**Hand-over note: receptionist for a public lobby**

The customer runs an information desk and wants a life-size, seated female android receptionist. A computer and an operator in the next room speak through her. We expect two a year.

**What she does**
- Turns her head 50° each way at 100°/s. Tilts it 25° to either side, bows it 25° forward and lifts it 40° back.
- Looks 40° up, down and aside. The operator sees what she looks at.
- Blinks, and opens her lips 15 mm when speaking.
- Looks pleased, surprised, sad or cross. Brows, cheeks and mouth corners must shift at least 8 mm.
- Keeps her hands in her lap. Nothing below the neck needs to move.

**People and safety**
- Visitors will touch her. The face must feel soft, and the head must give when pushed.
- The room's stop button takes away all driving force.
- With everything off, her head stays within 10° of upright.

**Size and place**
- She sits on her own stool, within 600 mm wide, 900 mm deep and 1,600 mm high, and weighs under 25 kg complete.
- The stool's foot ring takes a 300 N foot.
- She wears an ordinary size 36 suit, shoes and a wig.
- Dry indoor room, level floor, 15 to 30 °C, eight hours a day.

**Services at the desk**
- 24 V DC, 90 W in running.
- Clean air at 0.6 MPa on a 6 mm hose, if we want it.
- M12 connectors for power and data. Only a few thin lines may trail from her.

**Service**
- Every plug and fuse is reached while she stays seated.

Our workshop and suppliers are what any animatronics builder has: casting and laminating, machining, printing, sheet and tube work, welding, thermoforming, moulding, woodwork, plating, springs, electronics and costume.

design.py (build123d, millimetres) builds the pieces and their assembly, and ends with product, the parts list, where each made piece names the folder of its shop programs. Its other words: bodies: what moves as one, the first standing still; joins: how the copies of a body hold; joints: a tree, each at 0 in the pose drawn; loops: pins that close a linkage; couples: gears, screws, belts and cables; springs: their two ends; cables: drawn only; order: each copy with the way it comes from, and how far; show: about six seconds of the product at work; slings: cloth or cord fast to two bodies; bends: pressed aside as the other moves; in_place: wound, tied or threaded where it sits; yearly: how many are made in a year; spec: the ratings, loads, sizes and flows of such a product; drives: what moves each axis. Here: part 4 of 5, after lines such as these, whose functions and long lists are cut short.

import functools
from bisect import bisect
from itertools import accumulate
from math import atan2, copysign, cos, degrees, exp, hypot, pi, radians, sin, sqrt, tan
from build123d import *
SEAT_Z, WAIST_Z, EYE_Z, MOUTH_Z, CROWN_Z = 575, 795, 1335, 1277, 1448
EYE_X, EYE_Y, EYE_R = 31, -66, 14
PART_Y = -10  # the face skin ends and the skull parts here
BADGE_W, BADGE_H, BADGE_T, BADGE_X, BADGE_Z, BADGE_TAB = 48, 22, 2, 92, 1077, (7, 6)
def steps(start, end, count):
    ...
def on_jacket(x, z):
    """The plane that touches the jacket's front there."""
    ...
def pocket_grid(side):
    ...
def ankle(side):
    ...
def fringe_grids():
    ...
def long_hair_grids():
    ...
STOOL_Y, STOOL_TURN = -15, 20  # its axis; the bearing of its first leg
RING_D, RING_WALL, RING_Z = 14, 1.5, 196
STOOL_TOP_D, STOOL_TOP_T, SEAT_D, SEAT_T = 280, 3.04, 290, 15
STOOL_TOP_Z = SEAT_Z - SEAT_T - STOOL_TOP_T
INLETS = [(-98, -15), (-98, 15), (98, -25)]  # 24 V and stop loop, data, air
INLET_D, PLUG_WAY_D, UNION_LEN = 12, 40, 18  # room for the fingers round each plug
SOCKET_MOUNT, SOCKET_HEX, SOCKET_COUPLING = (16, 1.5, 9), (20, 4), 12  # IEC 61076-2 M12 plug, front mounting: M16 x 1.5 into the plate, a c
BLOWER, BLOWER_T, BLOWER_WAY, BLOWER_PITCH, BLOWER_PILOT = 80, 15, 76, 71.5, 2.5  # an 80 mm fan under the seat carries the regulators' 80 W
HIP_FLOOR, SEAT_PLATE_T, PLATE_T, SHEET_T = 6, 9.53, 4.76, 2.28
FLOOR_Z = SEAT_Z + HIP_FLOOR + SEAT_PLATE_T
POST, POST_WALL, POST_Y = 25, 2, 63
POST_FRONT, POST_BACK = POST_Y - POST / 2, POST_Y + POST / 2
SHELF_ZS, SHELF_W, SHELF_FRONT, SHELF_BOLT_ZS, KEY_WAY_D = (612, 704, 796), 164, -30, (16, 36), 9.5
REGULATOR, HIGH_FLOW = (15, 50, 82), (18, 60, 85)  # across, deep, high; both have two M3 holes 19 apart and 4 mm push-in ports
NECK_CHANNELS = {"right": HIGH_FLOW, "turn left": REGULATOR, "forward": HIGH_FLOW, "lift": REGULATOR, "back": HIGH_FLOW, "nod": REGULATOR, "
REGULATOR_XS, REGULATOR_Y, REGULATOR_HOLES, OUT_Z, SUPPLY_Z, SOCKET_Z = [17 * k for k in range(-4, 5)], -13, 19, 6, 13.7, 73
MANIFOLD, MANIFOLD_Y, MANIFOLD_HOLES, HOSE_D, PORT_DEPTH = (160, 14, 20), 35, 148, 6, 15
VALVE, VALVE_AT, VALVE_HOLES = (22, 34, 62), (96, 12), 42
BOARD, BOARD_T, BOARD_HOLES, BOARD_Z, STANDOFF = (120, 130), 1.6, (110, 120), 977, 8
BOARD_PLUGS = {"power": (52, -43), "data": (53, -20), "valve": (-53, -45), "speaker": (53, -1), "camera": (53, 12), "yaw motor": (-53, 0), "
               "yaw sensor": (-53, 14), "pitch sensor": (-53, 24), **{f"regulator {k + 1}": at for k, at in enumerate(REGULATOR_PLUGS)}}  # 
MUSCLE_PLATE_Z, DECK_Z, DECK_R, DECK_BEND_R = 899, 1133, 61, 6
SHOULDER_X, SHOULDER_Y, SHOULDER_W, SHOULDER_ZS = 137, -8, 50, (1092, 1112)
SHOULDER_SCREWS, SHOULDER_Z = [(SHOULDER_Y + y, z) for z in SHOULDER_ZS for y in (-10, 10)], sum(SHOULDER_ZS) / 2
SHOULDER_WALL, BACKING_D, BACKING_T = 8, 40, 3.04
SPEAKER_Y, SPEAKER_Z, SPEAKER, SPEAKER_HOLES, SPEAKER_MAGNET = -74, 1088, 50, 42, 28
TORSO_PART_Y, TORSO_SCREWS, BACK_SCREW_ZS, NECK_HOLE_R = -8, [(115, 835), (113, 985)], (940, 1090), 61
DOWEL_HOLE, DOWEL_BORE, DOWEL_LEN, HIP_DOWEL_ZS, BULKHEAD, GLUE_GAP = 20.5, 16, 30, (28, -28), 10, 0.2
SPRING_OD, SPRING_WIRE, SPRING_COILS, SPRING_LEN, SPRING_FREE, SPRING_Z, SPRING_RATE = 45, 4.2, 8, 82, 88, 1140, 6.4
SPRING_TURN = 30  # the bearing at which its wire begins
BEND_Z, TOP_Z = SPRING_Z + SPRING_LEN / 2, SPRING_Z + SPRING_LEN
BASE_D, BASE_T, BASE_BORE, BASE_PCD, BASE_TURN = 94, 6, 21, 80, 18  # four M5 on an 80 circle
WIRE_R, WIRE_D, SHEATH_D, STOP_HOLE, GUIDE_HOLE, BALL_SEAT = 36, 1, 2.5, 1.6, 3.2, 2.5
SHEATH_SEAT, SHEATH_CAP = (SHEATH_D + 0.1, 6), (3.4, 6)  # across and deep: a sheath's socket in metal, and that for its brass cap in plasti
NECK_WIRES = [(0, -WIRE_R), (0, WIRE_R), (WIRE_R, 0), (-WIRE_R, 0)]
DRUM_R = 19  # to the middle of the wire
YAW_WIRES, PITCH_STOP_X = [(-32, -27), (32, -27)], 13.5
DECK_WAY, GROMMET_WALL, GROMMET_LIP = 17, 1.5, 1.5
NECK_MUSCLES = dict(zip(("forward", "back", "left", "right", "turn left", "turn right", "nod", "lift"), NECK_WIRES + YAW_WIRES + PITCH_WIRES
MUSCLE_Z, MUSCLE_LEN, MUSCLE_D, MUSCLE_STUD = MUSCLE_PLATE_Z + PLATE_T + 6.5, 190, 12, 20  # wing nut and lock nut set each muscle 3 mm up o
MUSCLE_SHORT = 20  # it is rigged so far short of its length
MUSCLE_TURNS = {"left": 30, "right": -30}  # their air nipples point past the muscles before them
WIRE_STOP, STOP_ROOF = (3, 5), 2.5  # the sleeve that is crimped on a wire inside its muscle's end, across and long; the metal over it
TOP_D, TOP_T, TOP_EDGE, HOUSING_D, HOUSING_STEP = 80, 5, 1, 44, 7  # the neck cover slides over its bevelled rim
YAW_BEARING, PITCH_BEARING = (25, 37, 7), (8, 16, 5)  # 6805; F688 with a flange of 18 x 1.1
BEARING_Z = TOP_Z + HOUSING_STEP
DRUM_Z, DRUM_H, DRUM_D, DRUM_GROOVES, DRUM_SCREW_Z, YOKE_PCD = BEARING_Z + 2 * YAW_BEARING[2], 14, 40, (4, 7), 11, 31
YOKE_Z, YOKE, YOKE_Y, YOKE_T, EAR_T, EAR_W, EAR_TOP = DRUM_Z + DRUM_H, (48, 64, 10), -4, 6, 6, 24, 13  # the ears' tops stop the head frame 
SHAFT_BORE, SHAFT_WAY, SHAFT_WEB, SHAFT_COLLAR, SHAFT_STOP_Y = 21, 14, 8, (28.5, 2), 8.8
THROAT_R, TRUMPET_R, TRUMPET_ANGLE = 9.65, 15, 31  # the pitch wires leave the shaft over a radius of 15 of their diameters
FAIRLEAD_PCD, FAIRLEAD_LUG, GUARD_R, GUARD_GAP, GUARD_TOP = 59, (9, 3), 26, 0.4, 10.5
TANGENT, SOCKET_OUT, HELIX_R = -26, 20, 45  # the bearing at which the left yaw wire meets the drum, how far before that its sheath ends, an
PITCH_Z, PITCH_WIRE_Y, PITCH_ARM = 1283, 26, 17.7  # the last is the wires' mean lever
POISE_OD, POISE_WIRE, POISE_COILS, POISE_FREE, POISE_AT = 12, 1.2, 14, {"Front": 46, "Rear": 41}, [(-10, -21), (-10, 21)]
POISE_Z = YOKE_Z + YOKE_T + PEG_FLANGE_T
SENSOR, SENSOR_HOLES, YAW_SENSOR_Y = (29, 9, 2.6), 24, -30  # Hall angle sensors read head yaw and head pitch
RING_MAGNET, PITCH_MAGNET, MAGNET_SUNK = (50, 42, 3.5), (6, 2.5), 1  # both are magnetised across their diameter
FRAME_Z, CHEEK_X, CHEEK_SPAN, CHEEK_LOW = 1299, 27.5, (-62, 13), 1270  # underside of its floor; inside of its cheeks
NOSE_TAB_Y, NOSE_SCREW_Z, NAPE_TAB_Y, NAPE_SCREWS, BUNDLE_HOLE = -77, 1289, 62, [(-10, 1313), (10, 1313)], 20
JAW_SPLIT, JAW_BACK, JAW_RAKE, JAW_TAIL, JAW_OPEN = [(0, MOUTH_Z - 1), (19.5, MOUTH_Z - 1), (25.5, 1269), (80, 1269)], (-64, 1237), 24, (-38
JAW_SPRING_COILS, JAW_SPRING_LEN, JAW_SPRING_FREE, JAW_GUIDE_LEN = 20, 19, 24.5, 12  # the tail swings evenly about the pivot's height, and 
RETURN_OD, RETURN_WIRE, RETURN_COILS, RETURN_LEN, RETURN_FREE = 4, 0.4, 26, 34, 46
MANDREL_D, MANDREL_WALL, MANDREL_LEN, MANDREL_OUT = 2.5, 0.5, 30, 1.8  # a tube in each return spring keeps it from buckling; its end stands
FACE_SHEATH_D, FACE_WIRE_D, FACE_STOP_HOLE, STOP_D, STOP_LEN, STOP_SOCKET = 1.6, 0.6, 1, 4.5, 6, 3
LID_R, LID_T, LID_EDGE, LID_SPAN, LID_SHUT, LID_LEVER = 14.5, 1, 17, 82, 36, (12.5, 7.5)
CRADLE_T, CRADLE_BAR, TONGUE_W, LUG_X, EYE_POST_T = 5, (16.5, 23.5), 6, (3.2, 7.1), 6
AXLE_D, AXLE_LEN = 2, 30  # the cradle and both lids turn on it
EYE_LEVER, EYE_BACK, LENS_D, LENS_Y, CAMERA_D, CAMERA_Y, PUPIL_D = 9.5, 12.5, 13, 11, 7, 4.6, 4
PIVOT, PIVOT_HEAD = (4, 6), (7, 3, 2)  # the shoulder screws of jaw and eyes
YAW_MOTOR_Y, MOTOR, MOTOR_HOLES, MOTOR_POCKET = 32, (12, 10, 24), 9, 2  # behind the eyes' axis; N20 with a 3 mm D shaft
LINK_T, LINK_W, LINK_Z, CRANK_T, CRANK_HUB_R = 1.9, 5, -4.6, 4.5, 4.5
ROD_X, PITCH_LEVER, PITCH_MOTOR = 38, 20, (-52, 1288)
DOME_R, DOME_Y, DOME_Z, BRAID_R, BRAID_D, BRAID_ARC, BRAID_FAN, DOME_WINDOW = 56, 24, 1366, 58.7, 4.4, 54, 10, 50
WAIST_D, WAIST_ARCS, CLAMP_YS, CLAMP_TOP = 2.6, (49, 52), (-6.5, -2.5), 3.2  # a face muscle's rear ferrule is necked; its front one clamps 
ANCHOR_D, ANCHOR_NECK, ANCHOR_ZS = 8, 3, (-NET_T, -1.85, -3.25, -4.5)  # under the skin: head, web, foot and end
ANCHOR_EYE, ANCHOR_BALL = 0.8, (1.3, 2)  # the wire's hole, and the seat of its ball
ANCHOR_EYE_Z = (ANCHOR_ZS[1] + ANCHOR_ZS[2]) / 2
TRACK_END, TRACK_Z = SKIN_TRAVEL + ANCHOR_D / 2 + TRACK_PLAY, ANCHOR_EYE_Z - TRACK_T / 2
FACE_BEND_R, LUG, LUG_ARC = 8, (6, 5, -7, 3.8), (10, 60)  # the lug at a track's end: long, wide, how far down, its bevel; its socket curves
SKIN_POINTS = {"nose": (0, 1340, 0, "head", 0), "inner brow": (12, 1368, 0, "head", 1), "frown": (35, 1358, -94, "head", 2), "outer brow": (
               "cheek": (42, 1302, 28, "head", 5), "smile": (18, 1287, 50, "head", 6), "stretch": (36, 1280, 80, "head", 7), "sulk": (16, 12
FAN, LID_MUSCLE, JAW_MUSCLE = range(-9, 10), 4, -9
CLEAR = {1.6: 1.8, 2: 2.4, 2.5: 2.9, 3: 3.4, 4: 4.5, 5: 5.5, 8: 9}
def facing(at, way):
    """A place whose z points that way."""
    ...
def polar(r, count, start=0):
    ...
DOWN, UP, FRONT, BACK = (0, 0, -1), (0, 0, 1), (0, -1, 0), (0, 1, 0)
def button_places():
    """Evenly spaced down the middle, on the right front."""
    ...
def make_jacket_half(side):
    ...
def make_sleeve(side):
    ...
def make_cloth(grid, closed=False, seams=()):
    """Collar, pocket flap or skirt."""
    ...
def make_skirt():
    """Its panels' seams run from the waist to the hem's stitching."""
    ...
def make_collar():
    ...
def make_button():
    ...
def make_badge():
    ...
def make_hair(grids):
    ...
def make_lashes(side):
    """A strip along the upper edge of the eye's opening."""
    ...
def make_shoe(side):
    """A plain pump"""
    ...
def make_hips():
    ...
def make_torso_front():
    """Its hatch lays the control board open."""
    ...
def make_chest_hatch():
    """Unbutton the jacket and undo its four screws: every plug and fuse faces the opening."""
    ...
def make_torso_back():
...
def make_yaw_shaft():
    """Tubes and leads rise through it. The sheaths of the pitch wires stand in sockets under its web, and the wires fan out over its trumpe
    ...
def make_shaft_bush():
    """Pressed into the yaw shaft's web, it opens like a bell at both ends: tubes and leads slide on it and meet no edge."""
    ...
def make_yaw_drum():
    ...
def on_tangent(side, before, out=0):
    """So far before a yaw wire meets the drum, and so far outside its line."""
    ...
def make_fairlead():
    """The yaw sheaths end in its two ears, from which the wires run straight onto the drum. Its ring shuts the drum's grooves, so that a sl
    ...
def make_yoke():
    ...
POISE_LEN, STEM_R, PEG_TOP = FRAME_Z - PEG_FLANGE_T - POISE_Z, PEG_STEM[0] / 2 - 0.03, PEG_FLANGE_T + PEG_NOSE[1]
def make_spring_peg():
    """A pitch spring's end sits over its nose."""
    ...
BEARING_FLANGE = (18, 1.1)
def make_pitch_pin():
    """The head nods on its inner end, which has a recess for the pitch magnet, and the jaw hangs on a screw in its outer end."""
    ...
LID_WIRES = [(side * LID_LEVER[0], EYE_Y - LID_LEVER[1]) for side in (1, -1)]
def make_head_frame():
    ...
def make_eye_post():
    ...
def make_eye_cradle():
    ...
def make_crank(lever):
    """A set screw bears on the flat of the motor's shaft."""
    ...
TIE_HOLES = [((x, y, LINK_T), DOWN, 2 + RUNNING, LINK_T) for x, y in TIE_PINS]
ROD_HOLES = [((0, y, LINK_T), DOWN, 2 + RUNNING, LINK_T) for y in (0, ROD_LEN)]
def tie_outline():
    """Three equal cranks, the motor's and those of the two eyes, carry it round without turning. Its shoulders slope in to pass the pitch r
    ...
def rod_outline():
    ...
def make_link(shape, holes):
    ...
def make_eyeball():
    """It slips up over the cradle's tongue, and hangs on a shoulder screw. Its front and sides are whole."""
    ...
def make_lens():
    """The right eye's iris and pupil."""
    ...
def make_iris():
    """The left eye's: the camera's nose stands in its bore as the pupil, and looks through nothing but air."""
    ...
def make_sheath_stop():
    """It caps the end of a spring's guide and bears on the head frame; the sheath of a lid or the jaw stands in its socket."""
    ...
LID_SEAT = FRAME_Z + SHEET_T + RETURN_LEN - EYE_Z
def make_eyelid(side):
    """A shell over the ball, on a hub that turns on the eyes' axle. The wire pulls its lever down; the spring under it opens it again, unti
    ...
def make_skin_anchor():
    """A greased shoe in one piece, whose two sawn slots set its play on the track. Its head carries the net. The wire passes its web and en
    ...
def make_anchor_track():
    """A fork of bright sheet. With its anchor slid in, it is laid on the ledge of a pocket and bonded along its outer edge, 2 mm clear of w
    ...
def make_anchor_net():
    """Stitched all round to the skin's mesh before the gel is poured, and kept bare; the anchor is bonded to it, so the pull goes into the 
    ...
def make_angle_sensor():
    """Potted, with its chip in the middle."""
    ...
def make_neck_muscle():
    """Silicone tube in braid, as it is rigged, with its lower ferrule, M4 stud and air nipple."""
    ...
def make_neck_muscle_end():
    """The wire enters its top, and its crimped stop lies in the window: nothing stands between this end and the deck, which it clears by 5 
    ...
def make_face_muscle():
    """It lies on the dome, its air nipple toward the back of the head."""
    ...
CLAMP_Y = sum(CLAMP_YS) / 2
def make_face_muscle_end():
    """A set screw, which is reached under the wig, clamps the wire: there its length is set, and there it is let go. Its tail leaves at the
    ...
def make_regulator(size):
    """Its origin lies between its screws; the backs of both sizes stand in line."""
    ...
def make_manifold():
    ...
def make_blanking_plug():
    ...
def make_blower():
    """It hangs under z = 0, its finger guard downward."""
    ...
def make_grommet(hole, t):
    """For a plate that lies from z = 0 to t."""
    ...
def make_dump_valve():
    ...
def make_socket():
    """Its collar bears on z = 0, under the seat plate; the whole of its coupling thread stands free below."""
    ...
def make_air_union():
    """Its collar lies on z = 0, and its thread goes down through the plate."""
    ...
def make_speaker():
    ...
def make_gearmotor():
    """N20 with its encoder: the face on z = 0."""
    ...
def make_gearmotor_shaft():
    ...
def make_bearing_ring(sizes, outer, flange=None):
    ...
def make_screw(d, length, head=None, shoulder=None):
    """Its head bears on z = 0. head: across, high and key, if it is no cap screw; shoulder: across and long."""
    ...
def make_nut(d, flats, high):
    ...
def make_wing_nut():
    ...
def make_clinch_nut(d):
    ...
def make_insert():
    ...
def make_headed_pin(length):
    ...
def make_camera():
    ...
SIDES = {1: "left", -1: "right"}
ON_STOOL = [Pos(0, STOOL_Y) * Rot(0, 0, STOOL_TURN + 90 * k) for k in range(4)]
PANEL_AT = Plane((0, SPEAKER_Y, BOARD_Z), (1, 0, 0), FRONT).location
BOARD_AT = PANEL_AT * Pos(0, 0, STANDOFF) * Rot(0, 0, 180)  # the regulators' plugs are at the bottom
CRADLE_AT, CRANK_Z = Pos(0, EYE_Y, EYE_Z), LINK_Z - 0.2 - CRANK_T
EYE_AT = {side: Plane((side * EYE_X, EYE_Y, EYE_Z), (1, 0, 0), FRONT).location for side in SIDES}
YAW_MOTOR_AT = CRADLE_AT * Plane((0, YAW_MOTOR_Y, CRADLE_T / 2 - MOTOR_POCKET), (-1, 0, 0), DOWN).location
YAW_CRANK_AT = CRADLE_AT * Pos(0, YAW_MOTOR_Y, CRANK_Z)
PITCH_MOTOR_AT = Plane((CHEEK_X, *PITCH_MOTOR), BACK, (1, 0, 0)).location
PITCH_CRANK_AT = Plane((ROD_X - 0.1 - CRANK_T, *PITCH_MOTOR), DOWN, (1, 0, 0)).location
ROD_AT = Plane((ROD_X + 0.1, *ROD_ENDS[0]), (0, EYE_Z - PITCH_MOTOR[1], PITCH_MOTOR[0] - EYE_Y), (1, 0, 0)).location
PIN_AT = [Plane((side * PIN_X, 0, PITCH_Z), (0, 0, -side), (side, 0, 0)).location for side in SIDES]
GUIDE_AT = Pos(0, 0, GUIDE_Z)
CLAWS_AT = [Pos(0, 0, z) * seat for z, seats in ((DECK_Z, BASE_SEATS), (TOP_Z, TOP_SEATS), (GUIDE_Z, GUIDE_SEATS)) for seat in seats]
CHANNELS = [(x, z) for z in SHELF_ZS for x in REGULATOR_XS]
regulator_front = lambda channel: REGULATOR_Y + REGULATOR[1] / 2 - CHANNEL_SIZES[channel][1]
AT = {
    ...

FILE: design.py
    "Skull screw": [facing((0, NOSE_TAB_Y - 6, NOSE_SCREW_Z), FRONT), *(facing((x, NAPE_TAB_Y + 6, z), BACK) for x, z in NAPE_SCREWS)],

    "Skin anchor": [plane.location for plane, _, _ in skin_points().values()],
    "Torso screw": [facing((side * x, TORSO_PART_Y + 7, z), BACK) for x, z in TORSO_SCREWS for side in SIDES],
    "Back screw": [facing((0, POST_BACK + 4, z), BACK) for z in BACK_SCREW_ZS],
    "Backing plate": [Plane((side * (SHOULDER_X + SHOULDER_WALL), SHOULDER_Y, SHOULDER_Z), BACK, (side, 0, 0)).location for side in SIDES],
    "Shoulder screw": [facing((side * (SHOULDER_X + SHOULDER_WALL + BACKING_T), y, z), (side, 0, 0)) for side in SIDES for y, z in SHOULDER_SCREWS],
    # Two at the hip and one at the wrist: left, then right
    "Dowel": [joint * Pos(0, 0, -DOWEL_LEN / 2) for side in SIDES for joint in (*(facing(at, FRONT) for at in hip_dowels(side)), hand_plane(side).location)],
}


# ---------------------------------------------------------------- Tubes, wires and leads
def cable(d, finish, *corners, r=0):
    """A run through corners (body, x, y, z), each rounded to r, or to five diameters, as far as the legs allow."""
    points = [Vector(c[1:]) for c in corners]
    legs = [b - a for a, b in zip(points, points[1:])]
    mark = lambda body, p, way: [body, [round(v, 2) for v in p], [round(v, 3) for v in way.normalized()]]
    through = [mark(corners[0][0], points[0], legs[0])]
    want = [0, *((r or max(5 * d, 6)) * tan(radians(a.get_angle(b) / 2)) for a, b in zip(legs, legs[1:])), 0]
    share = [min(1, 0.97 * leg.length / (p + q + 0.01)) for leg, p, q in zip(legs, want, want[1:])]
    for k, (a, b) in enumerate(zip(legs, legs[1:]), 1):
        body, p, back = corners[k][0], points[k], want[k] * min(share[k - 1:k + 1])
        for at, way in ((p - a.normalized() * back, a), (p + b.normalized() * back, b)) if back > 1 else ((p, a.normalized() + b.normalized()),):
            if (at - Vector(through[-1][1])).length > max(d / 2, 1):
                through.append(mark(body, at, way))
    if len(through) > 1 and (points[-1] - Vector(through[-1][1])).length < max(d / 2, 1):
        through.pop()
    return {"d": d, "finish": finish, "through": through + [mark(corners[-1][0], points[-1], legs[-1])]}


def on(body, *points, place=Location()):
    return [(body, *(place * Pos(p)).position) for p in points]


def up_the_neck(x, y):
    """A place in the bundle, from the chest through deck, spring, yaw shaft and head frame."""
    return (on("frame", (x + 16, y - 58, 945), (x + 16, y - 31, 1030), (x + 16, y - 31, 1052), (x + 7, y - 13, 1094), (x, y, 1120), (x, y, SPRING_Z + 8)) + on("guide", (x, y, BEND_Z)) + on("neck", (x, y, TOP_Z - 6))
            + on("yoke", (x, y, YOKE_Z + YOKE_T + 4)) + on("head", (x, y, FRAME_Z - 3), (x, y, FRAME_Z + 12)))


def from_plug(name, shift=0, out=20):
    """Out of a plug on the board, square to it."""
    x, y = BOARD_PLUGS[name]
    return on("frame", (x + shift, y, BOARD_T), (x + shift, y, out), place=BOARD_AT)


def round_panel(name, shift=0, out=20, wide=14):
    """From a plug round the nearer side of the board, to behind its panel."""
    plug = from_plug(name, shift, out)
    _, x, y, z = plug[1]
    return plug + on("frame", *((copysign(BOARD[0] / 2 + wide, x), deep, z) for deep in (y, SPEAKER_Y + 14)))


def from_regulator(channel):
    """From its outlet up the front of the shelves, in the lane between two columns."""
    x, z = CHANNELS[channel]
    y, lane = regulator_front(channel) - 4, -52 - 4.5 * (len(SHELF_ZS) - 1 - SHELF_ZS.index(z))
    return on("frame", (x, y, z + OUT_Z), (x, lane - 4, z + OUT_Z), (x + 8, lane, z + 42), (x + 8, lane, 890))


BUNDLE = sorted(((2.05 * (i + j / 2), 2.05 * j * sin(pi / 3)) for i in range(-2, 3) for j in range(-2, 3) if abs(i + j) < 3), key=lambda p: p[0])  # 19 tubes of 2 mm
# In the hollows between the outer tubes
LEAD_WAYS = {name: polar(5.15, 6, 41.5)[k] for name, k in {"pitch sensor": 0, "yaw motor": 2, "camera": 3, "pitch motor": 4, "yaw sensor": 5}.items()}
TUBE, WIRE, LEAD, LINER, SHEATH = "#7fb2d8 plastic", "stainless steel", "black rubber", "white plastic", "steel"
NECK_TUBE_WAYS = {"back": [(0, 4), (8, -24)]}  # round the muscle before it
NECK_BEND_R = 16
SHEATH_COIL = [("frame", -15, 1167), ("guide", 10, 1180), ("guide", 35, 1194), ("neck", 60, 1209), ("neck", 85, 1225)]  # body, bearing from the side toward the back, height
# Between a skin point's lug and its muscle, for the left side. The sulk's sheath bows back toward the jaw's pivot, which gives it slack for the open mouth.
WIRE_WAYS = {"nose": [(0, -71, 1386), (0, -46, 1413)], "inner brow": [(11, -58, 1398)], "frown": [(17, -59, 1374), (18, -40, 1396)], "outer brow": [(40, -48, 1388)],
             "cheek": [(50, -46, 1328), (46, -33, 1382)], "smile": [(50, -52, 1313), (53, -38, 1328), (50, -26, 1373)], "stretch": [(46, -38, 1292), (53, -33, 1315), (55, -30, 1368)],
             "sulk": [(31, -37, 1267), (50, -17, 1282), (55, -25, 1362)], "chin": [(36, -55, 1271), (41, -53, 1273), (57, -39, 1306), (61, -16, 1351)]}
LID_WAY = [(LID_LEVER[0], EYE_Y - LID_LEVER[1], 1285), (30, -66, 1285), (45, -53, 1300), (45, -38, 1335), (41, -31, 1392)]


def to_face_muscle(place):
    return on("head", (0, PART_Y - 7, BRAID_R), (0, PART_Y + 1.5, BRAID_R), place=fan(place)) + on(f"face muscle {place + 10}", (0, CLAMP_Y - 1, BRAID_R), place=fan(place))


def air_lines():
    """The 2 mm tubes of the face leave their regulators by reducers, which are left out"""
    rear, tip = REGULATOR_Y + REGULATOR[1] / 2 + 4, radians(BRAID_ARC + 3)
    # Straight stubs, 34 long, stand in the manifold, and each regulator is pushed onto its own from the front.
    lines = [cable(4, TUBE, *on("frame", (x, MANIFOLD_Y - MANIFOLD[1] / 2 - 4, z + SUPPLY_Z), (x, rear, z + SUPPLY_Z))) for x, z in CHANNELS]
    for channel, name in enumerate(NECK_CHANNELS, len(FAN)):
        (x, y), z = NECK_MUSCLES[name], MUSCLE_Z + 9
        nipple, turn = (tuple((Pos(x, y) * Rot(0, 0, MUSCLE_TURNS.get(name, 0)) * Pos(0, -out)).position)[:2] for out in (10, 24))
        ways = NECK_TUBE_WAYS.get(name, [turn] * (name in MUSCLE_TURNS))
        outlet = from_regulator(channel)[0]
        _, column, port, low = outlet
        lines.append(cable(4, TUBE, outlet, *on("frame", (column, port - 24, low), (column + 8, port - 28, 872), ((ways or [nipple])[-1][0], -66, z), *((*p, z) for p in ways[::-1]), (*nipple, z))))
    for channel, (place, (x, y)) in enumerate(zip(FAN, BUNDLE)):
        nipple = Vector(0, DOME_Y + BRAID_R * sin(tip), BRAID_R * cos(tip))
        turn = [(0, 48, 12), (0, 74, 16), nipple + Vector(0, cos(tip), -sin(tip)) * 9.5, nipple]
        lines.append(cable(2, TUBE, *from_regulator(channel), *up_the_neck(x, y), *on("head", (x, y + 16, 1345)), *on("head", *turn, place=fan(place))))
    # Union, dump valve, then the three manifolds in a row
    (x, y), (vx, vy), end, (z0, z1, z2) = INLETS[2], VALVE_AT, MANIFOLD[0] / 2 + 5, (z + SUPPLY_Z for z in SHELF_ZS)
    lines.append(cable(HOSE_D, TUBE, *on("frame", (x, y, FLOOR_Z + 14), (x, y, FLOOR_Z + 76), (x + 8, y - 54, FLOOR_Z + 76), (vx + 2, y - 54, FLOOR_Z + 22), (vx, vy - VALVE[1] / 2, FLOOR_Z + 22))))
    lines.append(cable(HOSE_D, TUBE, *on("frame", (vx, vy + VALVE[1] / 2, FLOOR_Z + 22), (vx, 60, FLOOR_Z + 22), (vx, 60, z0 + 76), (end + 36, 5, z0 + 76), (end + 36, 5, z0 + 36), (end + 36, MANIFOLD_Y, z0), (end, MANIFOLD_Y, z0))))
    lines += [cable(HOSE_D, TUBE, *on("frame", *((side * (end + out), MANIFOLD_Y, z) for out, z in ((0, a), (28, a), (28, b), (0, b))))) for side, a, b in ((-1, z0, z1), (1, z1, z2))]
    return lines


def yaw_sheath(side, groove):
    """From the deck half round the back of the neck, where the jaw never comes, to its ear of the fairlead. Being a slack coil, it follows the neck without pulling at it; the two cross one outside the other."""
    (x, y), top = YAW_WIRES[side < 0], DRUM_Z + groove
    coil = [(body, -side * r * cos(radians(a)), r * sin(radians(a)), z) for body, a, z in SHEATH_COIL for r in [(HELIX_R + side * 2 * exp(-((a - 90) / 60) ** 2)) / cos(radians(12))]]
    return on("frame", (x, y, DECK_Z), (x, y, DECK_Z + BASE_T + 16)) + coil + on("neck", (*on_tangent(side, SOCKET_OUT + 15), top), (*on_tangent(side, SOCKET_OUT - SHEATH_CAP[1]), top))


def pull_wires():
    """Coated steel wires; those of the neck end in a ball above, and in a crimped stop in their muscles. Yaw, pitch and face wires run in close-wound steel sheaths lined with PTFE. Balls and caps are left out"""
    hook = lambda name: on(f"{name} muscle", (*NECK_MUSCLES[name], MUSCLE_Z + MUSCLE_LEN - STOP_ROOF - WIRE_STOP[1]))
    through_deck = lambda x, y: on("frame", (x, y, DECK_Z - PLATE_T - 2), (x, y, DECK_Z + BASE_T + 2))
    wires, sleeves = [], []
    for name, (x, y) in zip(NECK_MUSCLES, NECK_WIRES):
        wires.append(hook(name) + through_deck(x, y) + on("guide", (x, y, BEND_Z - 5)) + on("neck", (x, y, TOP_Z - 4), (x, y, TOP_Z + TOP_T)))
        sleeves.append(cable(GUIDE_HOLE - 0.2, LINER, *through_deck(x, y)))  # PTFE tube, flared at both ends
    for name, side, groove in zip(("turn left", "turn right"), SIDES, DRUM_GROOVES):
        sheath, z = yaw_sheath(side, groove), DRUM_Z + groove
        wrap = [(side * (DRUM_R + 0.2) * cos(radians(a)), (DRUM_R + 0.2) * sin(radians(a)), z) for a in steps(TANGENT, -267, 16)]
        sleeves.append(cable(SHEATH_D, LEAD, *sheath, r=NECK_BEND_R))
        wires.append(hook(name) + through_deck(*NECK_MUSCLES[name])[:1] + sheath[1:] + on("neck", *wrap[:5]) + on("yoke", *wrap[5:]))
    for name, side in (("nod", 1), ("lift", -1)):
        x, y = side * PITCH_STOP_X, -side * SHAFT_STOP_Y
        # The sheath winds three quarters round the bundle, which gives it 9 mm of slack.
        coil = [(body, x * cos(radians(a)), x * sin(radians(a)), SPRING_Z + 3 + a / 3.8) for a in range(30, 270, 30) for body in ["frame" if a < 90 else "guide" if a < 210 else "neck"]]
        sheath = on("frame", (x, 0, DECK_Z), (x, 0, SPRING_Z + 5)) + coil + on("yoke", (0, y, BEARING_Z - 9), (0, y, BEARING_Z + THROAT_Z - SHAFT_WEB + SHEATH_SEAT[1]))
        sleeves.append(cable(SHEATH_D, LEAD, *sheath, r=NECK_BEND_R))
        lip = (0, copysign(THROAT_R - WIRE_D / 2 - 0.1, y), BEARING_Z + THROAT_Z + 3.2)
        wires.append(hook(name) + through_deck(x, 0)[:1] + sheath[1:-1] + on("yoke", lip) + on("head", (0, -side * PITCH_WIRE_Y, FRAME_Z + SHEET_T)))
    for name, (plane, _, place) in skin_points().items():
        side = -1 if name.startswith("right") else 1
        kind = name.removeprefix("left ").removeprefix("right ")
        lug = on(SKIN_POINTS[kind][3], in_lug(LUG_ARC[0]), in_lug(LUG_ARC[0], FACE_BEND_R * tan(radians(LUG_ARC[1] - LUG_ARC[0]) / 2)), in_lug(LUG_ARC[1], 6), place=plane.location)
        wires.append(on(name, (ANCHOR_BALL[1] - ANCHOR_D / 2, 0, ANCHOR_EYE_Z), place=plane.location) + lug + on("head", *((side * x, y, z) for x, y, z in WIRE_WAYS[kind])) + to_face_muscle(place))
    for side, (x, y) in zip(SIDES, LID_WIRES):
        wires.append(on(f"{SIDES[side]} lid", (x, y, EYE_Z + LID_SEAT + 2.4)) + on("head", (x, y, FRAME_Z + 6), *((side * x, y, z) for x, y, z in LID_WAY)) + to_face_muscle(side * LID_MUSCLE))
    wires.append(on("jaw", (*JAW_TAIL, FRAME_Z - JAW_SPRING_LEN - 4)) + on("head", (*JAW_TAIL, FRAME_Z - 3), (*JAW_TAIL, FRAME_Z + 18), (-44, -8, 1337), (-50, -22, 1352)) + to_face_muscle(JAW_MUSCLE))
    for k, corners in enumerate(wires[len(NECK_MUSCLES):]):  # from the lug, in which it is glued, or from the sheath stop, to the skull's flange
        body, x, y, _ = corners[1]
        start = corners[1] if k < len(skin_points()) else (body, x, y, FRAME_Z + SHEET_T + STOP_LEN - STOP_SOCKET if corners[0][0] == "jaw" else FRAME_Z - STOP_LEN + STOP_SOCKET)
        sleeves.append(cable(FACE_SHEATH_D, SHEATH, start, *corners[2:-1], r=FACE_BEND_R))
    return [cable(WIRE_D, WIRE, *corners, r=NECK_BEND_R) for corners in wires[:len(NECK_MUSCLES)]] + [cable(FACE_WIRE_D, WIRE, *corners, r=FACE_BEND_R) for corners in wires[len(NECK_MUSCLES):]] + sleeves


def leads():
    lines = []
    for k, (x, z) in enumerate(CHANNELS, 1):  # the lower the shelf, the further forward its leads rise
        lane = 3 * (len(SHELF_ZS) - 1 - SHELF_ZS.index(z))
        plug = from_plug(f"regulator {k}", out=20 + lane)
        lines.append(cable(2, LEAD, *plug, *on("frame", (*plug[1][1:3], 907), (x, -82 - lane, 886), (x, -82 - lane, z + SOCKET_Z), (x, regulator_front(k - 1) - 8, z + SOCKET_Z))))
    # The leads of camera and yaw motor arch over the cradle and come down to it close to the eyes' axis: the whole gaze draws 9 mm from loops of 160, whose ends lie 70 apart.
    top = CRADLE_T / 2 - MOTOR_POCKET + MOTOR[2] + 0.6
    loop = lambda x: on("head", (x, -12, 1335), (x, -14, 1378), (x, -58, 1378), (x, EYE_Y + 2, 1360)) + on("cradle", (x, 2, 6), place=CRADLE_AT)
    ends = {"yaw motor": loop(-12) + on("cradle", (-12, 20, 6), (-16, YAW_MOTOR_Y, 14), (-16, YAW_MOTOR_Y, top), (-MOTOR[0] / 2, YAW_MOTOR_Y, top), place=CRADLE_AT),
            "camera": loop(12) + on("cradle", (12, 22, 6), (EYE_X, 22, 6), place=CRADLE_AT) + on("left eye", (0, 6, -8), (0, 5.4, 0.4), (0, 3, 3), (0, 3, CAMERA_Y), place=EYE_AT[1])}
    to_neck = lambda name: [*round_panel(name), ("frame", 16 + LEAD_WAYS[name][0], -52, BOARD_Z - BOARD_PLUGS[name][1] + 8), *up_the_neck(*LEAD_WAYS[name])[1:]]
    for name, end in ends.items():
        lines.append(cable(0.8 if name == "camera" else 1.5, LEAD, *to_neck(name), *end))
    # The pitch motor's lead leaves the bundle at the pitch axis and runs under the head frame, below the tie link's sweep.
    y, z = PITCH_MOTOR
    lines.append(cable(1.5, LEAD, *to_neck("pitch motor")[:-2], *on("head", (*LEAD_WAYS["pitch motor"], z), (10, -24, z), (-12, y + 14, z), (-12, y, z), (CHEEK_X - MOTOR[2] - 5, y, z))))
    # Both angle sensors ride on the yoke, so their leads leave the bundle just above the shaft.
    front, low = YAW_SENSOR_Y - SENSOR[1] / 2, YOKE_Z - SENSOR[2] / 2
    ends = {"yaw sensor": [(*LEAD_WAYS["yaw sensor"], POISE_Z + 7), (5, front - 8, POISE_Z + 7), (5, front - 8, low), (5, front, low)],
            "pitch sensor": [(*LEAD_WAYS["pitch sensor"], POISE_Z + 2), (7.5, 0, PITCH_Z), (YOKE[0] / 2 - EAR_T - SENSOR[2], 0, PITCH_Z)]}
    lines += [cable(1.5, LEAD, *to_neck(name)[:-3], *on("yoke", *end)) for name, end in ends.items()]
    lines.append(cable(2.5, LEAD, *round_panel("speaker", wide=20), *on("frame", (-20, -58, 1040), (0, -55, 1060), (0, SPEAKER_Y + 8, SPEAKER_Z - SPEAKER_MAGNET / 2))))
    lines.append(cable(3, LEAD, *round_panel("valve", wide=24), *on("frame", (VALVE_AT[0], -20, 960), (VALVE_AT[0], -20, 720), (*VALVE_AT, 680), (*VALVE_AT, FLOOR_Z + VALVE[2]))))
    for x, pin, colour in ((1, -2.5, "red plastic"), (-1, 0, LEAD)):  # pins 1 and 2 of its three
        lines.append(cable(1.3, colour, *round_panel("fan", pin, 20 - x, 24 + x)[:-1], *on("frame", (84 + x, -66, 880), (84 + x, -66, FLOOR_Z + 8), (6 + x, -56, FLOOR_Z + 8), (6 + x, STOOL_Y - 6, FLOOR_Z + 8), (6 + x, STOOL_Y - 6, STOOL_TOP_Z))))
    for name, (x, y), aside in zip(("power", "data"), INLETS, (8, 14.5)):
        plug = from_plug(name, out=32)
        *_, deep, z = plug[1]
        lines.append(cable(5, LEAD, *plug, *on("frame", (x + aside, deep, z - 32), (x + aside, y, 935), (x, y, 885), (x, y, FLOOR_Z - SEAT_PLATE_T + SOCKET_MOUNT[2]))))
    return lines


if __name__ == "__main__":
    leg, foot, shelf, regulator, manifold, socket, clinch_nut = make_stool_leg(), make_stool_foot(), make_shelf(), make_regulator(REGULATOR), make_manifold(), make_socket(), make_clinch_nut(5)
    neck_muscle, neck_muscle_end, face_muscle, face_muscle_end, wing_nut = make_neck_muscle(), make_neck_muscle_end(), make_face_muscle(), make_face_muscle_end(), make_wing_nut()
    pitch_pin, eyeball, anchor, button, motor, motor_shaft = make_pitch_pin(), make_eyeball(), make_skin_anchor(), make_button(), make_gearmotor(), make_gearmotor_shaft()
    yaw_rings = [make_bearing_ring(YAW_BEARING, outer) for outer in (False, True)]
    pitch_rings = [make_bearing_ring(PITCH_BEARING, outer, BEARING_FLANGE) for outer in (False, True)]
    rod_pin, dowel, skull_nut, sheath_stop, backing_plate = make_headed_pin(6), make_dowel(), make_clinch_nut(3), make_sheath_stop(), make_backing_plate()
    track, sensor, spring_peg, insert, high_flow = make_anchor_track(), make_angle_sensor(), make_spring_peg(), make_insert(), make_regulator(HIGH_FLOW)
    assembly = Compound(children=[
        *[p * leg for p in ON_STOOL],  # Stool leg
        *[p * foot for p in AT["Stool foot"]],  # Stool foot
        Pos(0, STOOL_Y, RING_Z) * make_foot_ring(),  # Foot ring-1
        Pos(0, 0, STOOL_TOP_Z) * make_seat_disc(STOOL_TOP_D, STOOL_TOP_T, CLEAR[4]),  # Stool top-1
        Pos(0, 0, SEAT_Z - SEAT_T) * make_seat_disc(SEAT_D, SEAT_T, BLOWER_PILOT),  # Seat-1
        *[p * make_screw(8, 35) for p in AT["Seat bolt"]],  # Seat bolt
        Pos(0, STOOL_Y, STOOL_TOP_Z) * make_blower(),  # Fan-1
        *[p * make_screw(3.5, 32, (6.6, 2.9, 2.5)) for p in AT["Fan screw"]],  # Fan screw

        Pos(0, 0, FLOOR_Z - SEAT_PLATE_T) * make_seat_plate(),  # Seat plate-1
        Pos(0, POST_Y, FLOOR_Z) * make_post(),  # Post-1
        Pos(0, 0, MUSCLE_PLATE_Z) * make_muscle_plate(),  # Muscle plate-1
        Pos(0, 0, DECK_Z - PLATE_T) * make_neck_deck(),  # Neck deck-1
        Pos(0, 0, DECK_Z - PLATE_T) * make_grommet(DECK_WAY, PLATE_T),  # Deck grommet-1
        Pos(*INLETS[0], FLOOR_Z - SEAT_PLATE_T) * socket,  # Power socket-1
        Pos(*INLETS[1], FLOOR_Z - SEAT_PLATE_T) * socket,  # Data socket-1
        Pos(*INLETS[2], FLOOR_Z) * make_air_union(),  # Air union-1
        *[p * make_nut(INLET_D, 18, 6) for p in AT["Inlet nut"]],  # Inlet nut
        Pos(*VALVE_AT, FLOOR_Z) * make_dump_valve(),  # Dump valve-1
        *[p * make_screw(4, 8) for p in AT["Valve screw"]],  # Valve screw
        *[Pos(0, 0, z - SHEET_T) * shelf for z in SHELF_ZS],  # Shelf
        *[p * clinch_nut for p in AT["Clinch nut"]],  # Clinch nut
        *[p * make_screw(5, 8) for p in AT["Shelf bolt"]],  # Shelf bolt
        *[p * regulator for p in AT["Regulator"]],  # Regulator
        *[p * high_flow for p in AT["High-flow regulator"]],  # High-flow regulator
        *[p * make_screw(3, 5) for p in AT["Regulator screw"]],  # Regulator screw
        *[Pos(0, MANIFOLD_Y, z) * manifold for z in SHELF_ZS],  # Manifold
        *[p * make_screw(3, 8) for p in AT["Manifold screw"]],  # Manifold screw
        facing((-MANIFOLD[0] / 2 - 5, MANIFOLD_Y, SHELF_ZS[-1] + SUPPLY_Z), (-1, 0, 0)) * make_blanking_plug(),  # Blanking plug-1
        PANEL_AT * make_board_panel(),  # Board panel-1
        *[p * make_screw(4, 8) for p in AT["Panel screw"]],  # Panel screw
        *[p * make_tube(STANDOFF_D, 0.6, STANDOFF) for p in AT["Standoff"]],  # Standoff
        BOARD_AT * make_control_board(),  # Control board-1
        *[p * make_screw(3, 6) for p in AT["Board screw"]],  # Board screw
        Plane((0, SPEAKER_Y, SPEAKER_Z), (1, 0, 0), FRONT).location * make_speaker(),  # Loudspeaker-1
        *[p * make_screw(3, 12) for p in AT["Speaker screw"]],  # Speaker screw
        *[p * neck_muscle for p in AT["Neck muscle"]],  # Neck muscle
        *[p * neck_muscle_end for p in AT["Neck muscle"]],  # Neck muscle end
        *[p * make_tube(WIRE_STOP[0], (WIRE_STOP[0] - WIRE_D) / 2, WIRE_STOP[1]) for p in AT["Wire stop"]],  # Wire stop
        *[p * make_nut(4, 7, 3.2) for p in AT["Lock nut"]],  # Lock nut
        *[p * wing_nut for p in AT["Wing nut"]],  # Wing nut

        Pos(0, 0, DECK_Z) * make_neck_base(),  # Neck base-1
        *[p * make_screw(5, 12) for p in AT["Base screw"]],  # Base screw
        Pos(0, 0, SPRING_Z) * Rot(0, 0, SPRING_TURN) * make_neck_spring(),  # Neck spring-1
        *[p * make_spring_claw() for p in AT["Spring claw"]],  # Spring claw
        GUIDE_AT * make_wire_guide(),  # Wire guide-1
        *[p * make_screw(3, 10) for p in AT["Guide screw"]],  # Guide screw
        *[p * make_nut(3, 5.5, 2.4) for p in AT["Guide nut"]],  # Guide nut
        Pos(0, 0, TOP_Z) * make_neck_top(),  # Neck top-1
        *[p * make_screw(3, 8) for p in AT["Cup screw"]],  # Cup screw
        Pos(0, 0, TOP_Z + TOP_T) * make_fairlead(),  # Fairlead-1
        *[p * make_screw(3, 8) for p in AT["Fairlead screw"]],  # Fairlead screw
        Pos(0, 0, DRUM_Z + GUARD_TOP - MAGNET_SUNK) * make_tube(RING_MAGNET[0], (RING_MAGNET[0] - RING_MAGNET[1]) / 2, RING_MAGNET[2]),  # Yaw magnet-1
        *[p * yaw_rings[0] for p in AT["Yaw bearing"]],  # Yaw inner ring
        *[p * yaw_rings[1] for p in AT["Yaw bearing"]],  # Yaw outer ring
        Pos(0, 0, BEARING_Z) * make_yaw_shaft(),  # Yaw shaft-1
        Pos(0, 0, BEARING_Z + THROAT_Z) * make_shaft_bush(),  # Shaft bush-1
        Pos(0, 0, DRUM_Z) * make_yaw_drum(),  # Yaw drum-1
        *[p * make_screw(3, 6, (3, 0, 1.5)) for p in AT["Drum screw"]],  # Drum screw
        Pos(0, 0, YOKE_Z) * make_yoke(),  # Yoke-1
        *[p * make_screw(3, 12) for p in AT["Yoke screw"]],  # Yoke screw
        *[p * pitch_rings[0] for p in AT["Pitch bearing"]],  # Pitch inner ring
        *[p * pitch_rings[1] for p in AT["Pitch bearing"]],  # Pitch outer ring
        *[p * pitch_pin for p in PIN_AT],  # Pitch pin
        *[p * make_screw(2, 5) for p in AT["Pin screw"]],  # Pin screw
        PIN_AT[0] * Pos(0, 0, MAGNET_SUNK - PITCH_BEARING[2] - PITCH_MAGNET[1]) * make_tube(PITCH_MAGNET[0], 0, PITCH_MAGNET[1]),  # Pitch magnet-1
        *[p * sensor for p in AT["Angle sensor"]],  # Angle sensor
        *[p * make_screw(2, 6) for p in AT["Sensor screw"]],  # Sensor screw
        *[p * spring_peg for p in AT["Spring peg"]],  # Spring peg
        Pos(*POISE_AT[0], POISE_Z) * make_tube(POISE_OD, POISE_WIRE, POISE_LEN),  # Front pitch spring-1
        Pos(*POISE_AT[1], POISE_Z) * make_tube(POISE_OD, POISE_WIRE, POISE_LEN),  # Rear pitch spring-1

        Pos(0, 0, FRAME_Z) * make_head_frame(),  # Head frame-1
        *[p * skull_nut for p in AT["Skull nut"]],  # Skull nut
        Pos(0, 0, FRAME_Z) * make_grommet(BUNDLE_HOLE, SHEET_T),  # Head grommet-1
        *[p * make_tube(MANDREL_D, MANDREL_WALL, MANDREL_LEN) for p in AT["Spring guide"]],  # Spring guide
        *[p * make_tube(MANDREL_D, MANDREL_WALL, JAW_GUIDE_LEN) for p in AT["Jaw guide"]],  # Jaw guide
        *[p * sheath_stop for p in AT["Sheath stop"]],  # Sheath stop
        Plane((-EYE_POST_T / 2, EYE_Y, EYE_Z), BACK, (1, 0, 0)).location * make_eye_post(),  # Eye post-1
        *[p * make_screw(3, 8) for p in AT["Eye post screw"]],  # Eye post screw
        *[p * make_tube(2, 0, 6) for p in AT["Post pin"]],  # Post pin
        *[p * make_screw(2, 3, (2, 0, 0.9)) for p in AT["Axle screw"]],  # Axle screw
        facing((-AXLE_LEN / 2, EYE_Y, EYE_Z), (1, 0, 0)) * make_tube(AXLE_D, 0, AXLE_LEN),  # Eye axle-1
        CRADLE_AT * make_eye_cradle(),  # Eye cradle-1
        *[p * eyeball for p in EYE_AT.values()],  # Eyeball
        EYE_AT[1] * make_iris(),  # Iris-1
        EYE_AT[-1] * make_lens(),  # Lens-1
        EYE_AT[1] * make_camera(),  # Camera-1
        *[p * make_screw(3, 12, PIVOT_HEAD, PIVOT) for p in AT["Eye screw"]],  # Eye screw
        CRADLE_AT * Pos(0, 0, LINK_Z) * make_link(tie_outline(), TIE_HOLES),  # Tie link-1
        *[p * make_tube(2, 0, 6) for p in AT["Link pin"]],  # Link pin
        *[p * motor for p in (YAW_MOTOR_AT, PITCH_MOTOR_AT)],  # Eye motor
        *[p * motor_shaft for p in (YAW_MOTOR_AT, PITCH_MOTOR_AT * Rot(0, 0, -90))],  # Eye motor shaft
        *[p * make_screw(1.6, 5) for p in AT["Yaw motor screw"]],  # Yaw motor screw
        *[p * make_screw(1.6, 4) for p in AT["Pitch motor screw"]],  # Pitch motor screw
        YAW_CRANK_AT * make_crank(EYE_LEVER),  # Yaw crank-1
        PITCH_CRANK_AT * make_crank(PITCH_LEVER),  # Pitch crank-1
        *[p * make_screw(2, 3, (2, 0, 0.9)) for p in AT["Crank screw"]],  # Crank screw
        ROD_AT * make_link(rod_outline(), ROD_HOLES),  # Pitch rod-1
        *[p * rod_pin for p in AT["Rod pin"]],  # Rod pin
        Pos(EYE_X, EYE_Y, EYE_Z) * make_eyelid(1),  # Left eyelid-1
        Pos(-EYE_X, EYE_Y, EYE_Z) * make_eyelid(-1),  # Right eyelid-1

        *[p * make_tube(RETURN_OD, RETURN_WIRE, RETURN_LEN) for p in AT["Return spring"]],  # Return spring
        Pos(*JAW_TAIL, FRAME_Z - JAW_SPRING_LEN) * make_tube(RETURN_OD, RETURN_WIRE, JAW_SPRING_LEN),  # Jaw spring-1
        Location() * make_jaw(),  # Jaw-1
        *[p * make_screw(3, 12, PIVOT_HEAD, PIVOT) for p in AT["Jaw screw"]],  # Jaw screw
        Location() * make_skull_front(),  # Skull front-1
        Location() * make_skull_back(),  # Skull back-1
        *[p * make_screw(3, 10) for p in AT["Skull screw"]],  # Skull screw
        *[p * insert for p in AT["Rim insert"]],  # Rim insert
        *[p * make_screw(3, 6) for p in AT["Rim screw"]],  # Rim screw
        *[fan(place) * face_muscle for place in FAN],  # Face muscle
        *[fan(place) * face_muscle_end for place in FAN],  # Face muscle end
        *[p * make_screw(2, 3, (2, 0, 0.9)) for p in AT["Wire screw"]],  # Wire screw
        Location() * make_scalp_cap(),  # Scalp cap-1
        *[p * insert for p in AT["Cap insert"]],  # Cap insert
        *[p * make_screw(3, 6) for p in AT["Cap screw"]],  # Cap screw
        Location() * make_face_skin(),  # Face skin-1
        Location() * make_skin_mesh(),  # Skin mesh-1
        *[p * anchor for p in AT["Skin anchor"]],  # Skin anchor
        *[p * Pos(0, 0, TRACK_Z) * track for p in AT["Skin anchor"]],  # Anchor track
        *[p * make_anchor_net() for p in AT["Skin anchor"]],  # Anchor net
        Pos(0, 0, DECK_Z) * make_neck_cover(),  # Neck cover-1
        Location() * make_lashes(1),  # Left lashes-1
        Location() * make_lashes(-1),  # Right lashes-1
        Location() * make_hair(long_hair_grids()),  # Wig-1
        Location() * make_hair(fringe_grids()),  # Wig fringe-1

        Location() * make_hips(),  # Hips-1
        Location() * make_torso_front(),  # Torso front-1
        Location() * make_chest_hatch(),  # Chest hatch-1
        *[p * insert for p in AT["Hatch insert"]],  # Hatch insert
        *[p * make_screw(3, 8) for p in AT["Hatch screw"]],  # Hatch screw
        Location() * make_torso_back(),  # Torso back-1
        *[p * make_screw(2.9, 16, (5.5, 2.4, 2)) for p in AT["Torso screw"]],  # Torso screw
        *[p * make_screw(4.2, 9.5, (8, 3.5, 3)) for p in AT["Back screw"]],  # Back screw
        Location() * make_arm(1),  # Left arm-1
        Location() * make_arm(-1),  # Right arm-1
        *[p * backing_plate for p in AT["Backing plate"]],  # Backing plate
        *[p * make_screw(5, 16) for p in AT["Shoulder screw"]],  # Shoulder screw
        hand_plane(1).location * make_hand(1),  # Left hand-1
        hand_plane(-1).location * make_hand(-1),  # Right hand-1
        Location() * make_leg(1),  # Left leg-1
        Location() * make_leg(-1),  # Right leg-1
        *[p * dowel for p in AT["Dowel"]],  # Dowel

        ankle(1) * make_shoe(1),  # Left shoe-1
        ankle(-1) * make_shoe(-1),  # Right shoe-1
        Location() * make_skirt(),  # Skirt-1
        Location() * make_jacket_half(1),  # Jacket left-1
        Location() * make_jacket_half(-1),  # Jacket right-1
        Location() * make_sleeve(1),  # Left sleeve-1
        Location() * make_sleeve(-1),  # Right sleeve-1
        Location() * make_collar(),  # Collar-1
        Location() * make_cloth(pocket_grid(1)),  # Left pocket flap-1
        Location() * make_cloth(pocket_grid(-1)),  # Right pocket flap-1
        *[p * button for p in button_places()],  # Button
        on_jacket(BADGE_X, BADGE_Z).location * make_badge(),  # Badge-1
    ])


# ---------------------------------------------------------------- The product
def copies(*names):
    """All copies of the pieces that stand in AT; any other name is one copy."""
    return [copy for name in names for copy in ([f"{name}-{k + 1}" for k in range(len(AT[name]))] if name in AT else [name])]


def several(name, count, first=1):
    return [f"{name}-{k}" for k in range(first, first + count)]


def made(folder, material, finish):
    return {"folder": folder, "material": material, "finish": finish}


def unit(name, material, finish, grams, *threads):
    """threads: male or not, diameter, pitch, from, to"""
    return {"bought": name, "material": material, "finish": finish, "grams": grams, "threads": [dict(zip(("male", "d", "pitch", "from", "to"), t)) for t in threads]}


def put(names, way, travel):
    return {"put": [names] if isinstance(names, str) else list(names), "from": list(way), "travel": travel}


def each(name, travel, first=1, count=None):
    """One step for each copy, along its own axis."""
    return [put(f"{name}-{k}", Plane(AT[name][k - 1]).z_dir, travel) for k in range(first, first + (count or len(AT[name])))]


def group(name, steps, way=None, travel=0):
    """Built aside, and then put in."""
    return [{"group": name, "steps": steps}, *([put(f"@{name}", way, travel)] if way else [])]


def hinge(name, on, moves, at, axis, low=None, high=None, **more):
    return {"name": name, "type": "hinge", "on": on, "moves": moves, "at": list(at), "axis": list(axis), **({"range": [low, high]} if high else {}), **more}


def slide(name, on, at, axis, low, high):
    return {"name": name, "type": "slide", "on": on, "moves": name, "at": list(at), "axis": list(axis), "range": [low, high]}


X, Y, Z = (1, 0, 0), (0, 1, 0), (0, 0, 1)
STEEL, SHEET, ALLOY = "mild steel S235", "aluminium 5052-H32", "aluminium 6061-T6"
FLESH_PAINT, COMPLEXION, SUIT, HAIR_COLOUR, FRAME_PAINT = "#e6d3b6 paint", "#d9b48c plastic", "#efe592 plastic", "#33201a plastic", "dark grey paint"
SKIN_GRADE = "two-part urethane gel for artificial skin, Asker C 0 (about Shore 00-20), E 0.055 MPa"  # the neck cover then asks 0.2 N m a radian in twist and 0.3 in bending
# Length between the ferrules, and the pull at that length and 0.5 MPa. The pull falls evenly, to nothing when a muscle is 31% shorter.
NECK_BRAID, FACE_BRAID, SHORTENING = (172, 250), (76, 35), 0.31
NECK_ACTUATOR = f"pneumatic actuator, McKibben air muscle 6 x {NECK_BRAID[0]}, 0.5 MPa, {NECK_BRAID[1]} N"
FACE_ACTUATOR = f"pneumatic actuator, thin McKibben air muscle 2.5 x {FACE_BRAID[0]}, 0.5 MPa, {FACE_BRAID[1]} N"
BARE, SHEATHED, TRACKED = 0.85, 0.7, 0.82  # what friction leaves of a wire's pull; the last for a dry anchor on its track
GEARMOTOR, JACKET, WIG = "N20 gear motor 6 V 0.67 A stall, 150:1, 0.13 N m, with magnetic encoder", "ladies' suit jacket, size 36", "wig with fringe, shoulder length"
POINTS = skin_points()
# Each joint that a muscle pulls: the muscle's body, and its stroke for a degree or a millimetre of the joint
PULLS = [("neck bend", "forward muscle", radians(WIRE_R)), ("neck bend", "back muscle", -radians(WIRE_R)), ("neck roll", "left muscle", radians(WIRE_R)), ("neck roll", "right muscle", -radians(WIRE_R)),
         ("head yaw", "turn left muscle", radians(DRUM_R)), ("head yaw", "turn right muscle", -radians(DRUM_R)), ("head pitch", "nod muscle", radians(PITCH_ARM)), ("head pitch", "lift muscle", -radians(PITCH_ARM)),
         ("jaw", f"face muscle {JAW_MUSCLE + 10}", radians(JAW_TAIL[1])), *((f"{word} lid", f"face muscle {side * LID_MUSCLE + 10}", radians(LID_LEVER[1])) for side, word in SIDES.items()),
         *((name, f"face muscle {place + 10}", 1) for name, (_, _, place) in POINTS.items())]
tracks = lambda body: [f"Anchor track-{k}" for k, (_, rides_on, _) in enumerate(POINTS.values(), 1) if rides_on == body]
face_muscle_pair = lambda place: [f"Face muscle-{place + 10}", f"Face muscle end-{place + 10}"]
neck_muscle_pair = lambda k: [f"Neck muscle-{k}", f"Neck muscle end-{k}"]
motor_pair = lambda k: [f"Eye motor-{k}", f"Eye motor shaft-{k}"]
pose = lambda *angles: dict(zip(("neck bend", "neck roll", "head yaw", "head pitch", "eye pitch", "eye yaw"), angles))
both = lambda **moves: {f"{word} {name.replace('_', ' ')}": value for name, value in moves.items() for word in SIDES.values()}


def neck_drive(joint, muscle, lever, angle, speed, sheathed):
    """Rated at the end of the range, peak as drawn. A bare wire also shortens the neck spring, which takes some of the stroke."""
    fall, share = NECK_BRAID[1] / (SHORTENING * NECK_BRAID[0]), SHEATHED if sheathed else BARE
    torque = lambda stroke: (NECK_BRAID[1] - fall * (MUSCLE_SHORT + stroke)) / (1 if sheathed else 1 + fall * share / SPRING_RATE) * share * lever / 1000
    return {"joint": joint, "by": neck_muscle_pair(muscle), "rated": round(torque(lever * radians(angle)), 2), "peak": round(torque(0), 2), "speed": speed}


def face_drive(joint, place, stroke, speed, lever=1000, spring=(0, 0), share=1):
    """The same, less a return spring (N as drawn, N a millimetre). Without a lever it is a force."""
    pull = lambda far: (FACE_BRAID[1] * (1 - far / (SHORTENING * FACE_BRAID[0])) * SHEATHED * share - spring[0] - spring[1] * far) * lever / 1000
    return {"joint": joint, "by": face_muscle_pair(place), "rated": round(pull(stroke), 2), "peak": round(pull(0), 2), "speed": speed}


def stool_steps():
    return [put("Stool top-1", Z, 10), put(several("Stool leg", 4), DOWN, 30), put("Foot ring-1", Z, 400), put(copies("Stool foot"), DOWN, 20), put("Seat-1", Z, 20), {"put": ["Fan-1"], "path": [[0, 0, -5], [*polar(220, 1, STOOL_TURN + 45)[0], 0]]}, put(copies("Fan screw"), DOWN, 40)]


def frame_steps():
    steps = [put("Seat plate-1", Z, 10), put("Post-1", Z, 20), put("Muscle plate-1", FRONT, 40), put("Neck deck-1", Z, 80), put("Deck grommet-1", Z, 15), put(["Power socket-1", "Data socket-1"], DOWN, 20),
             put("Air union-1", Z, 30), put(copies("Inlet nut"), DOWN, 20), put("Dump valve-1", Z, 20), put(copies("Valve screw"), Z, 15), put("Loudspeaker-1", FRONT, 25), put(copies("Speaker screw"), FRONT, 20)]
    for k, (x, y) in enumerate(NECK_MUSCLES.values(), 1):
        steps += group(f"muscle {k}", [put(neck_muscle_pair(k), Z, 10), put(f"Lock nut-{k}", DOWN, 25)])
    for k in (2, 7, 8, 3, 4, 5, 6, 1):
        steps += [{"put": [f"@muscle {k}"], "path": [[0, 0, 18], [copysign(100, AT["Neck muscle"][k - 1].position.X), -30 if k in (1, 5, 6) else -100, 0]]}, put(f"Wing nut-{k}", DOWN, 14)]
    return steps


def shelf_steps():
    """The shelves are plumbed and wired on the bench, and go in and out by the waist with the frame in place; their bolts are reached through the back of the hips. The board hangs in the chest, and is plugged from the front."""
    steps, count = [], len(REGULATOR_XS)
    for k, z in enumerate(SHELF_ZS):
        plug = [put("Blanking plug-1", (-1, 0, 0), 20)] if z == SHELF_ZS[-1] else []
        row = [copy for name in ("Regulator", "High-flow regulator") for copy, p in zip(copies(name), AT[name]) if p.position.Z == z]
        steps += group(f"shelf {k + 1}", [put(f"Shelf-{k + 1}", Z, 10), put(several("Clinch nut", 2, 2 * k + 1), FRONT, 10), put(f"Manifold-{k + 1}", Z, 30), put(several("Manifold screw", 2, 2 * k + 1), DOWN, 12), *plug,
                                          put(row, FRONT, 60), put(several("Regulator screw", 2 * count, 2 * count * k + 1), DOWN, 10)])
        steps += [{"put": [f"@shelf {k + 1}"], "path": [[0, -1, 0], [0, 0, WAIST_Z + 7 - z], [0, -190, 0]]}, put(several("Shelf bolt", 2, 2 * k + 1), BACK, 90)]
    board = [put("Board panel-1", Z, 10), put(copies("Standoff"), BACK, 15), put("Control board-1", FRONT, 30), put(copies("Board screw"), FRONT, 10)]
    return steps + group("board", board, FRONT, 40) + [put(copies("Panel screw"), FRONT, 15)]


def leg_steps(side, k):
    return [put(several("Dowel", 2, 3 * k - 2), FRONT, 25), put(f"{SIDES[side].title()} leg-1", FRONT, 200)]


def arm_steps(side, k):
    word, out = SIDES[side].title(), hand_plane(side).z_dir
    return [put(f"{word} arm-1", (side, 0, 0), 40), put(f"Backing plate-{k}", (side, 0, 0), 90),
            put(several("Shoulder screw", 4, 4 * k - 3), (side, 0, 0), 90), put(f"Dowel-{3 * k}", out, 25), put(f"{word} hand-1", out, 20)]


def neck_steps():
    """The spring is clamped to the neck's top and to the guide on the bench; a long driver then reaches the base's claws through both."""
    rings = lambda name, k: [f"{name} inner ring-{k}", f"{name} outer ring-{k}"]
    claws = lambda first, count: [put(f"Spring claw-{k}", Plane(CLAWS_AT[k - 1]).x_dir, 15) for k in range(first, first + count)]
    column = [put("Neck top-1", Z, 10), put(rings("Yaw", 1), Z, 25), put(rings("Yaw", 2), Z, 20), *group("yaw shaft", [put("Yaw shaft-1", Z, 10), put("Shaft bush-1", Z, 25)], DOWN, 60),
              put("Neck spring-1", DOWN, 20), *claws(4, 3), *each("Cup screw", 12, 4, 3), put("Wire guide-1", DOWN, 60), *claws(7, 6), *each("Guide screw", 14), *each("Guide nut", 10)]
    yoke = [put("Yoke-1", Z, 10), *(put(rings("Pitch", k), (side, 0, 0), 12) for k, side in enumerate(SIDES, 1)), *each("Angle sensor", 8, 1, 1), *each("Sensor screw", 10, 1, 2), *each("Spring peg", 6, 1, 2)]
    return [put("Neck base-1", Z, 20), put(copies("Base screw"), Z, 15), *group("column", column, Z, 20), *claws(1, 3), *each("Cup screw", 12, 1, 3),
            *({"put": [f"Wire stop-{k}"], "path": [list(Plane(p).y_dir * -13), [copysign(70, p.position.X), 0, 0], [0, -130, 0]]} for k, p in enumerate(AT["Neck muscle"], 1)),
            put("Yaw drum-1", Z, 30), *each("Drum screw", 12), put("Fairlead-1", Z, 40), put(copies("Fairlead screw"), Z, 35), put("Yaw magnet-1", Z, 15),
            *group("yoke", yoke, Z, 15), put(copies("Yoke screw"), Z, 20), *({"put": [copy], "path": [[-8, 0, 0], [0, 0, 40]]} for copy in ("Angle sensor-2", *several("Sensor screw", 2, 3))),
            put([f"{name} pitch spring-1" for name in POISE_FREE], Z, 10), put("Neck cover-1", Z, 180)]


def eye_steps():
    steps = [put("Eye cradle-1", Z, 10), put(motor_pair(1), Z, 20), put(copies("Yaw motor screw"), DOWN, 10), put("Tie link-1", DOWN, 15),
             *group("yaw crank", [put("Yaw crank-1", Z, 10), put("Link pin-3", Z, 10)], DOWN, 15), *each("Crank screw", 8, 1, 1)]
    steps += [put(["Left eyelid-1", "Right eyelid-1"], (0, -0.6, 0.8), 30), *group("eye post", [put("Eye post-1", Z, 10), put(copies("Post pin"), DOWN, 8)], FRONT, 25), put("Eye axle-1", (-1, 0, 0), 70), *each("Axle screw", 8)]
    for k, fronts in ((1, ["Camera-1", "Iris-1"]), (2, ["Lens-1"])):
        steps += group(f"eye {k}", [put(f"Eyeball-{k}", Z, 10), *(put(copy, FRONT, 15) for copy in fronts), put(f"Link pin-{k}", Z, 20)], DOWN, 30)
    return steps + [put(copies("Eye screw"), DOWN, 20)]


def with_anchors(shell, body):
    planes = {k: plane for k, (plane, rides_on, _) in enumerate(POINTS.values(), 1) if rides_on == body}
    slider = lambda k, plane: group(f"anchor {k}", [put(f"Anchor track-{k}", Z, 10), put(f"Skin anchor-{k}", plane.x_dir, 22)], plane.z_dir, 12)
    return [put(shell, Z, 10), *(step for k, plane in planes.items() for step in (*slider(k, plane), put(f"Anchor net-{k}", plane.z_dir, 4)))]


def head_steps():
    """The face wires are threaded with long tails while the skull's back stands off, and are drawn up and clamped from outside once it is shut.
    To open the head: wig and scalp cap off, wire screws slack, the back off by its four screws. Skin, front and jaw then come off as one, by the jaw's screws and the one under the upper lip."""
    frame = [put("Head frame-1", Z, 10), *each("Skull nut", 6), *each("Spring peg", 6, 3, 2), put("Head grommet-1", Z, 15), *each("Spring guide", 34), *each("Jaw guide", 16), *each("Sheath stop", 8), put(copies("Return spring"), Z, 30),
             put("Jaw spring-1", DOWN, 15), *group("eyes", eye_steps(), Z, 20), put(copies("Eye post screw"), DOWN, 15),
             {"put": motor_pair(2), "path": [[-11, 0, 0], [0, 0, -30]]}, *each("Pitch motor screw", 10), put("Pitch crank-1", X, 12), *each("Crank screw", 8, 2, 1), put("Pitch rod-1", X, 12), put(copies("Rod pin"), X, 12)]
    off_comb = Pos(0, sin(radians(sum(WAIST_ARCS) / 2)), cos(radians(sum(WAIST_ARCS) / 2)))
    back = [put("Skull back-1", Z, 10), *each("Cap insert", 8), *(put(face_muscle_pair(place), (Rot(0, place * BRAID_FAN, 0) * off_comb).position, 20) for place in FAN)]
    return [*group("head frame", frame, Z, 50), *group("left pin", [put("Pitch pin-1", Z, 10), put("Pitch magnet-1", (-1, 0, 0), 6)], X, 20), put("Pitch pin-2", (-1, 0, 0), 20), *each("Pin screw", 10),
            *group("jaw", with_anchors("Jaw-1", "jaw")), {"put": ["@jaw"], "path": [[0, 0, -7.5], [0, -100, 0]]}, *each("Jaw screw", 20),
            *group("skull front", [*with_anchors("Skull front-1", "head"), put(copies("Rim insert"), BACK, 10)], FRONT, 90), *each("Skull screw", 20, 1, 1),
            *group("skull back", back, BACK, 110), *each("Skull screw", 20, 2, 2), put(copies("Rim screw"), BACK, 20), *each("Wire screw", 8),
            put("Scalp cap-1", BACK, 110), *each("Cap screw", 20), *group("skin", [put("Skin mesh-1", Z, 10), put("Face skin-1", FRONT, 100)], FRONT, 100), put(["Left lashes-1", "Right lashes-1"], FRONT, 20)]


LIMB_GRAMS = {"arm": 530, "leg": 1230}  # their walls at 1.5 g/cm3
JACKET_PARTS = {"Jacket left": 150, "Jacket right": 150, "Left sleeve": 80, "Right sleeve": 80, "Collar": 25, "Left pocket flap": 4, "Right pocket flap": 4}  # grams
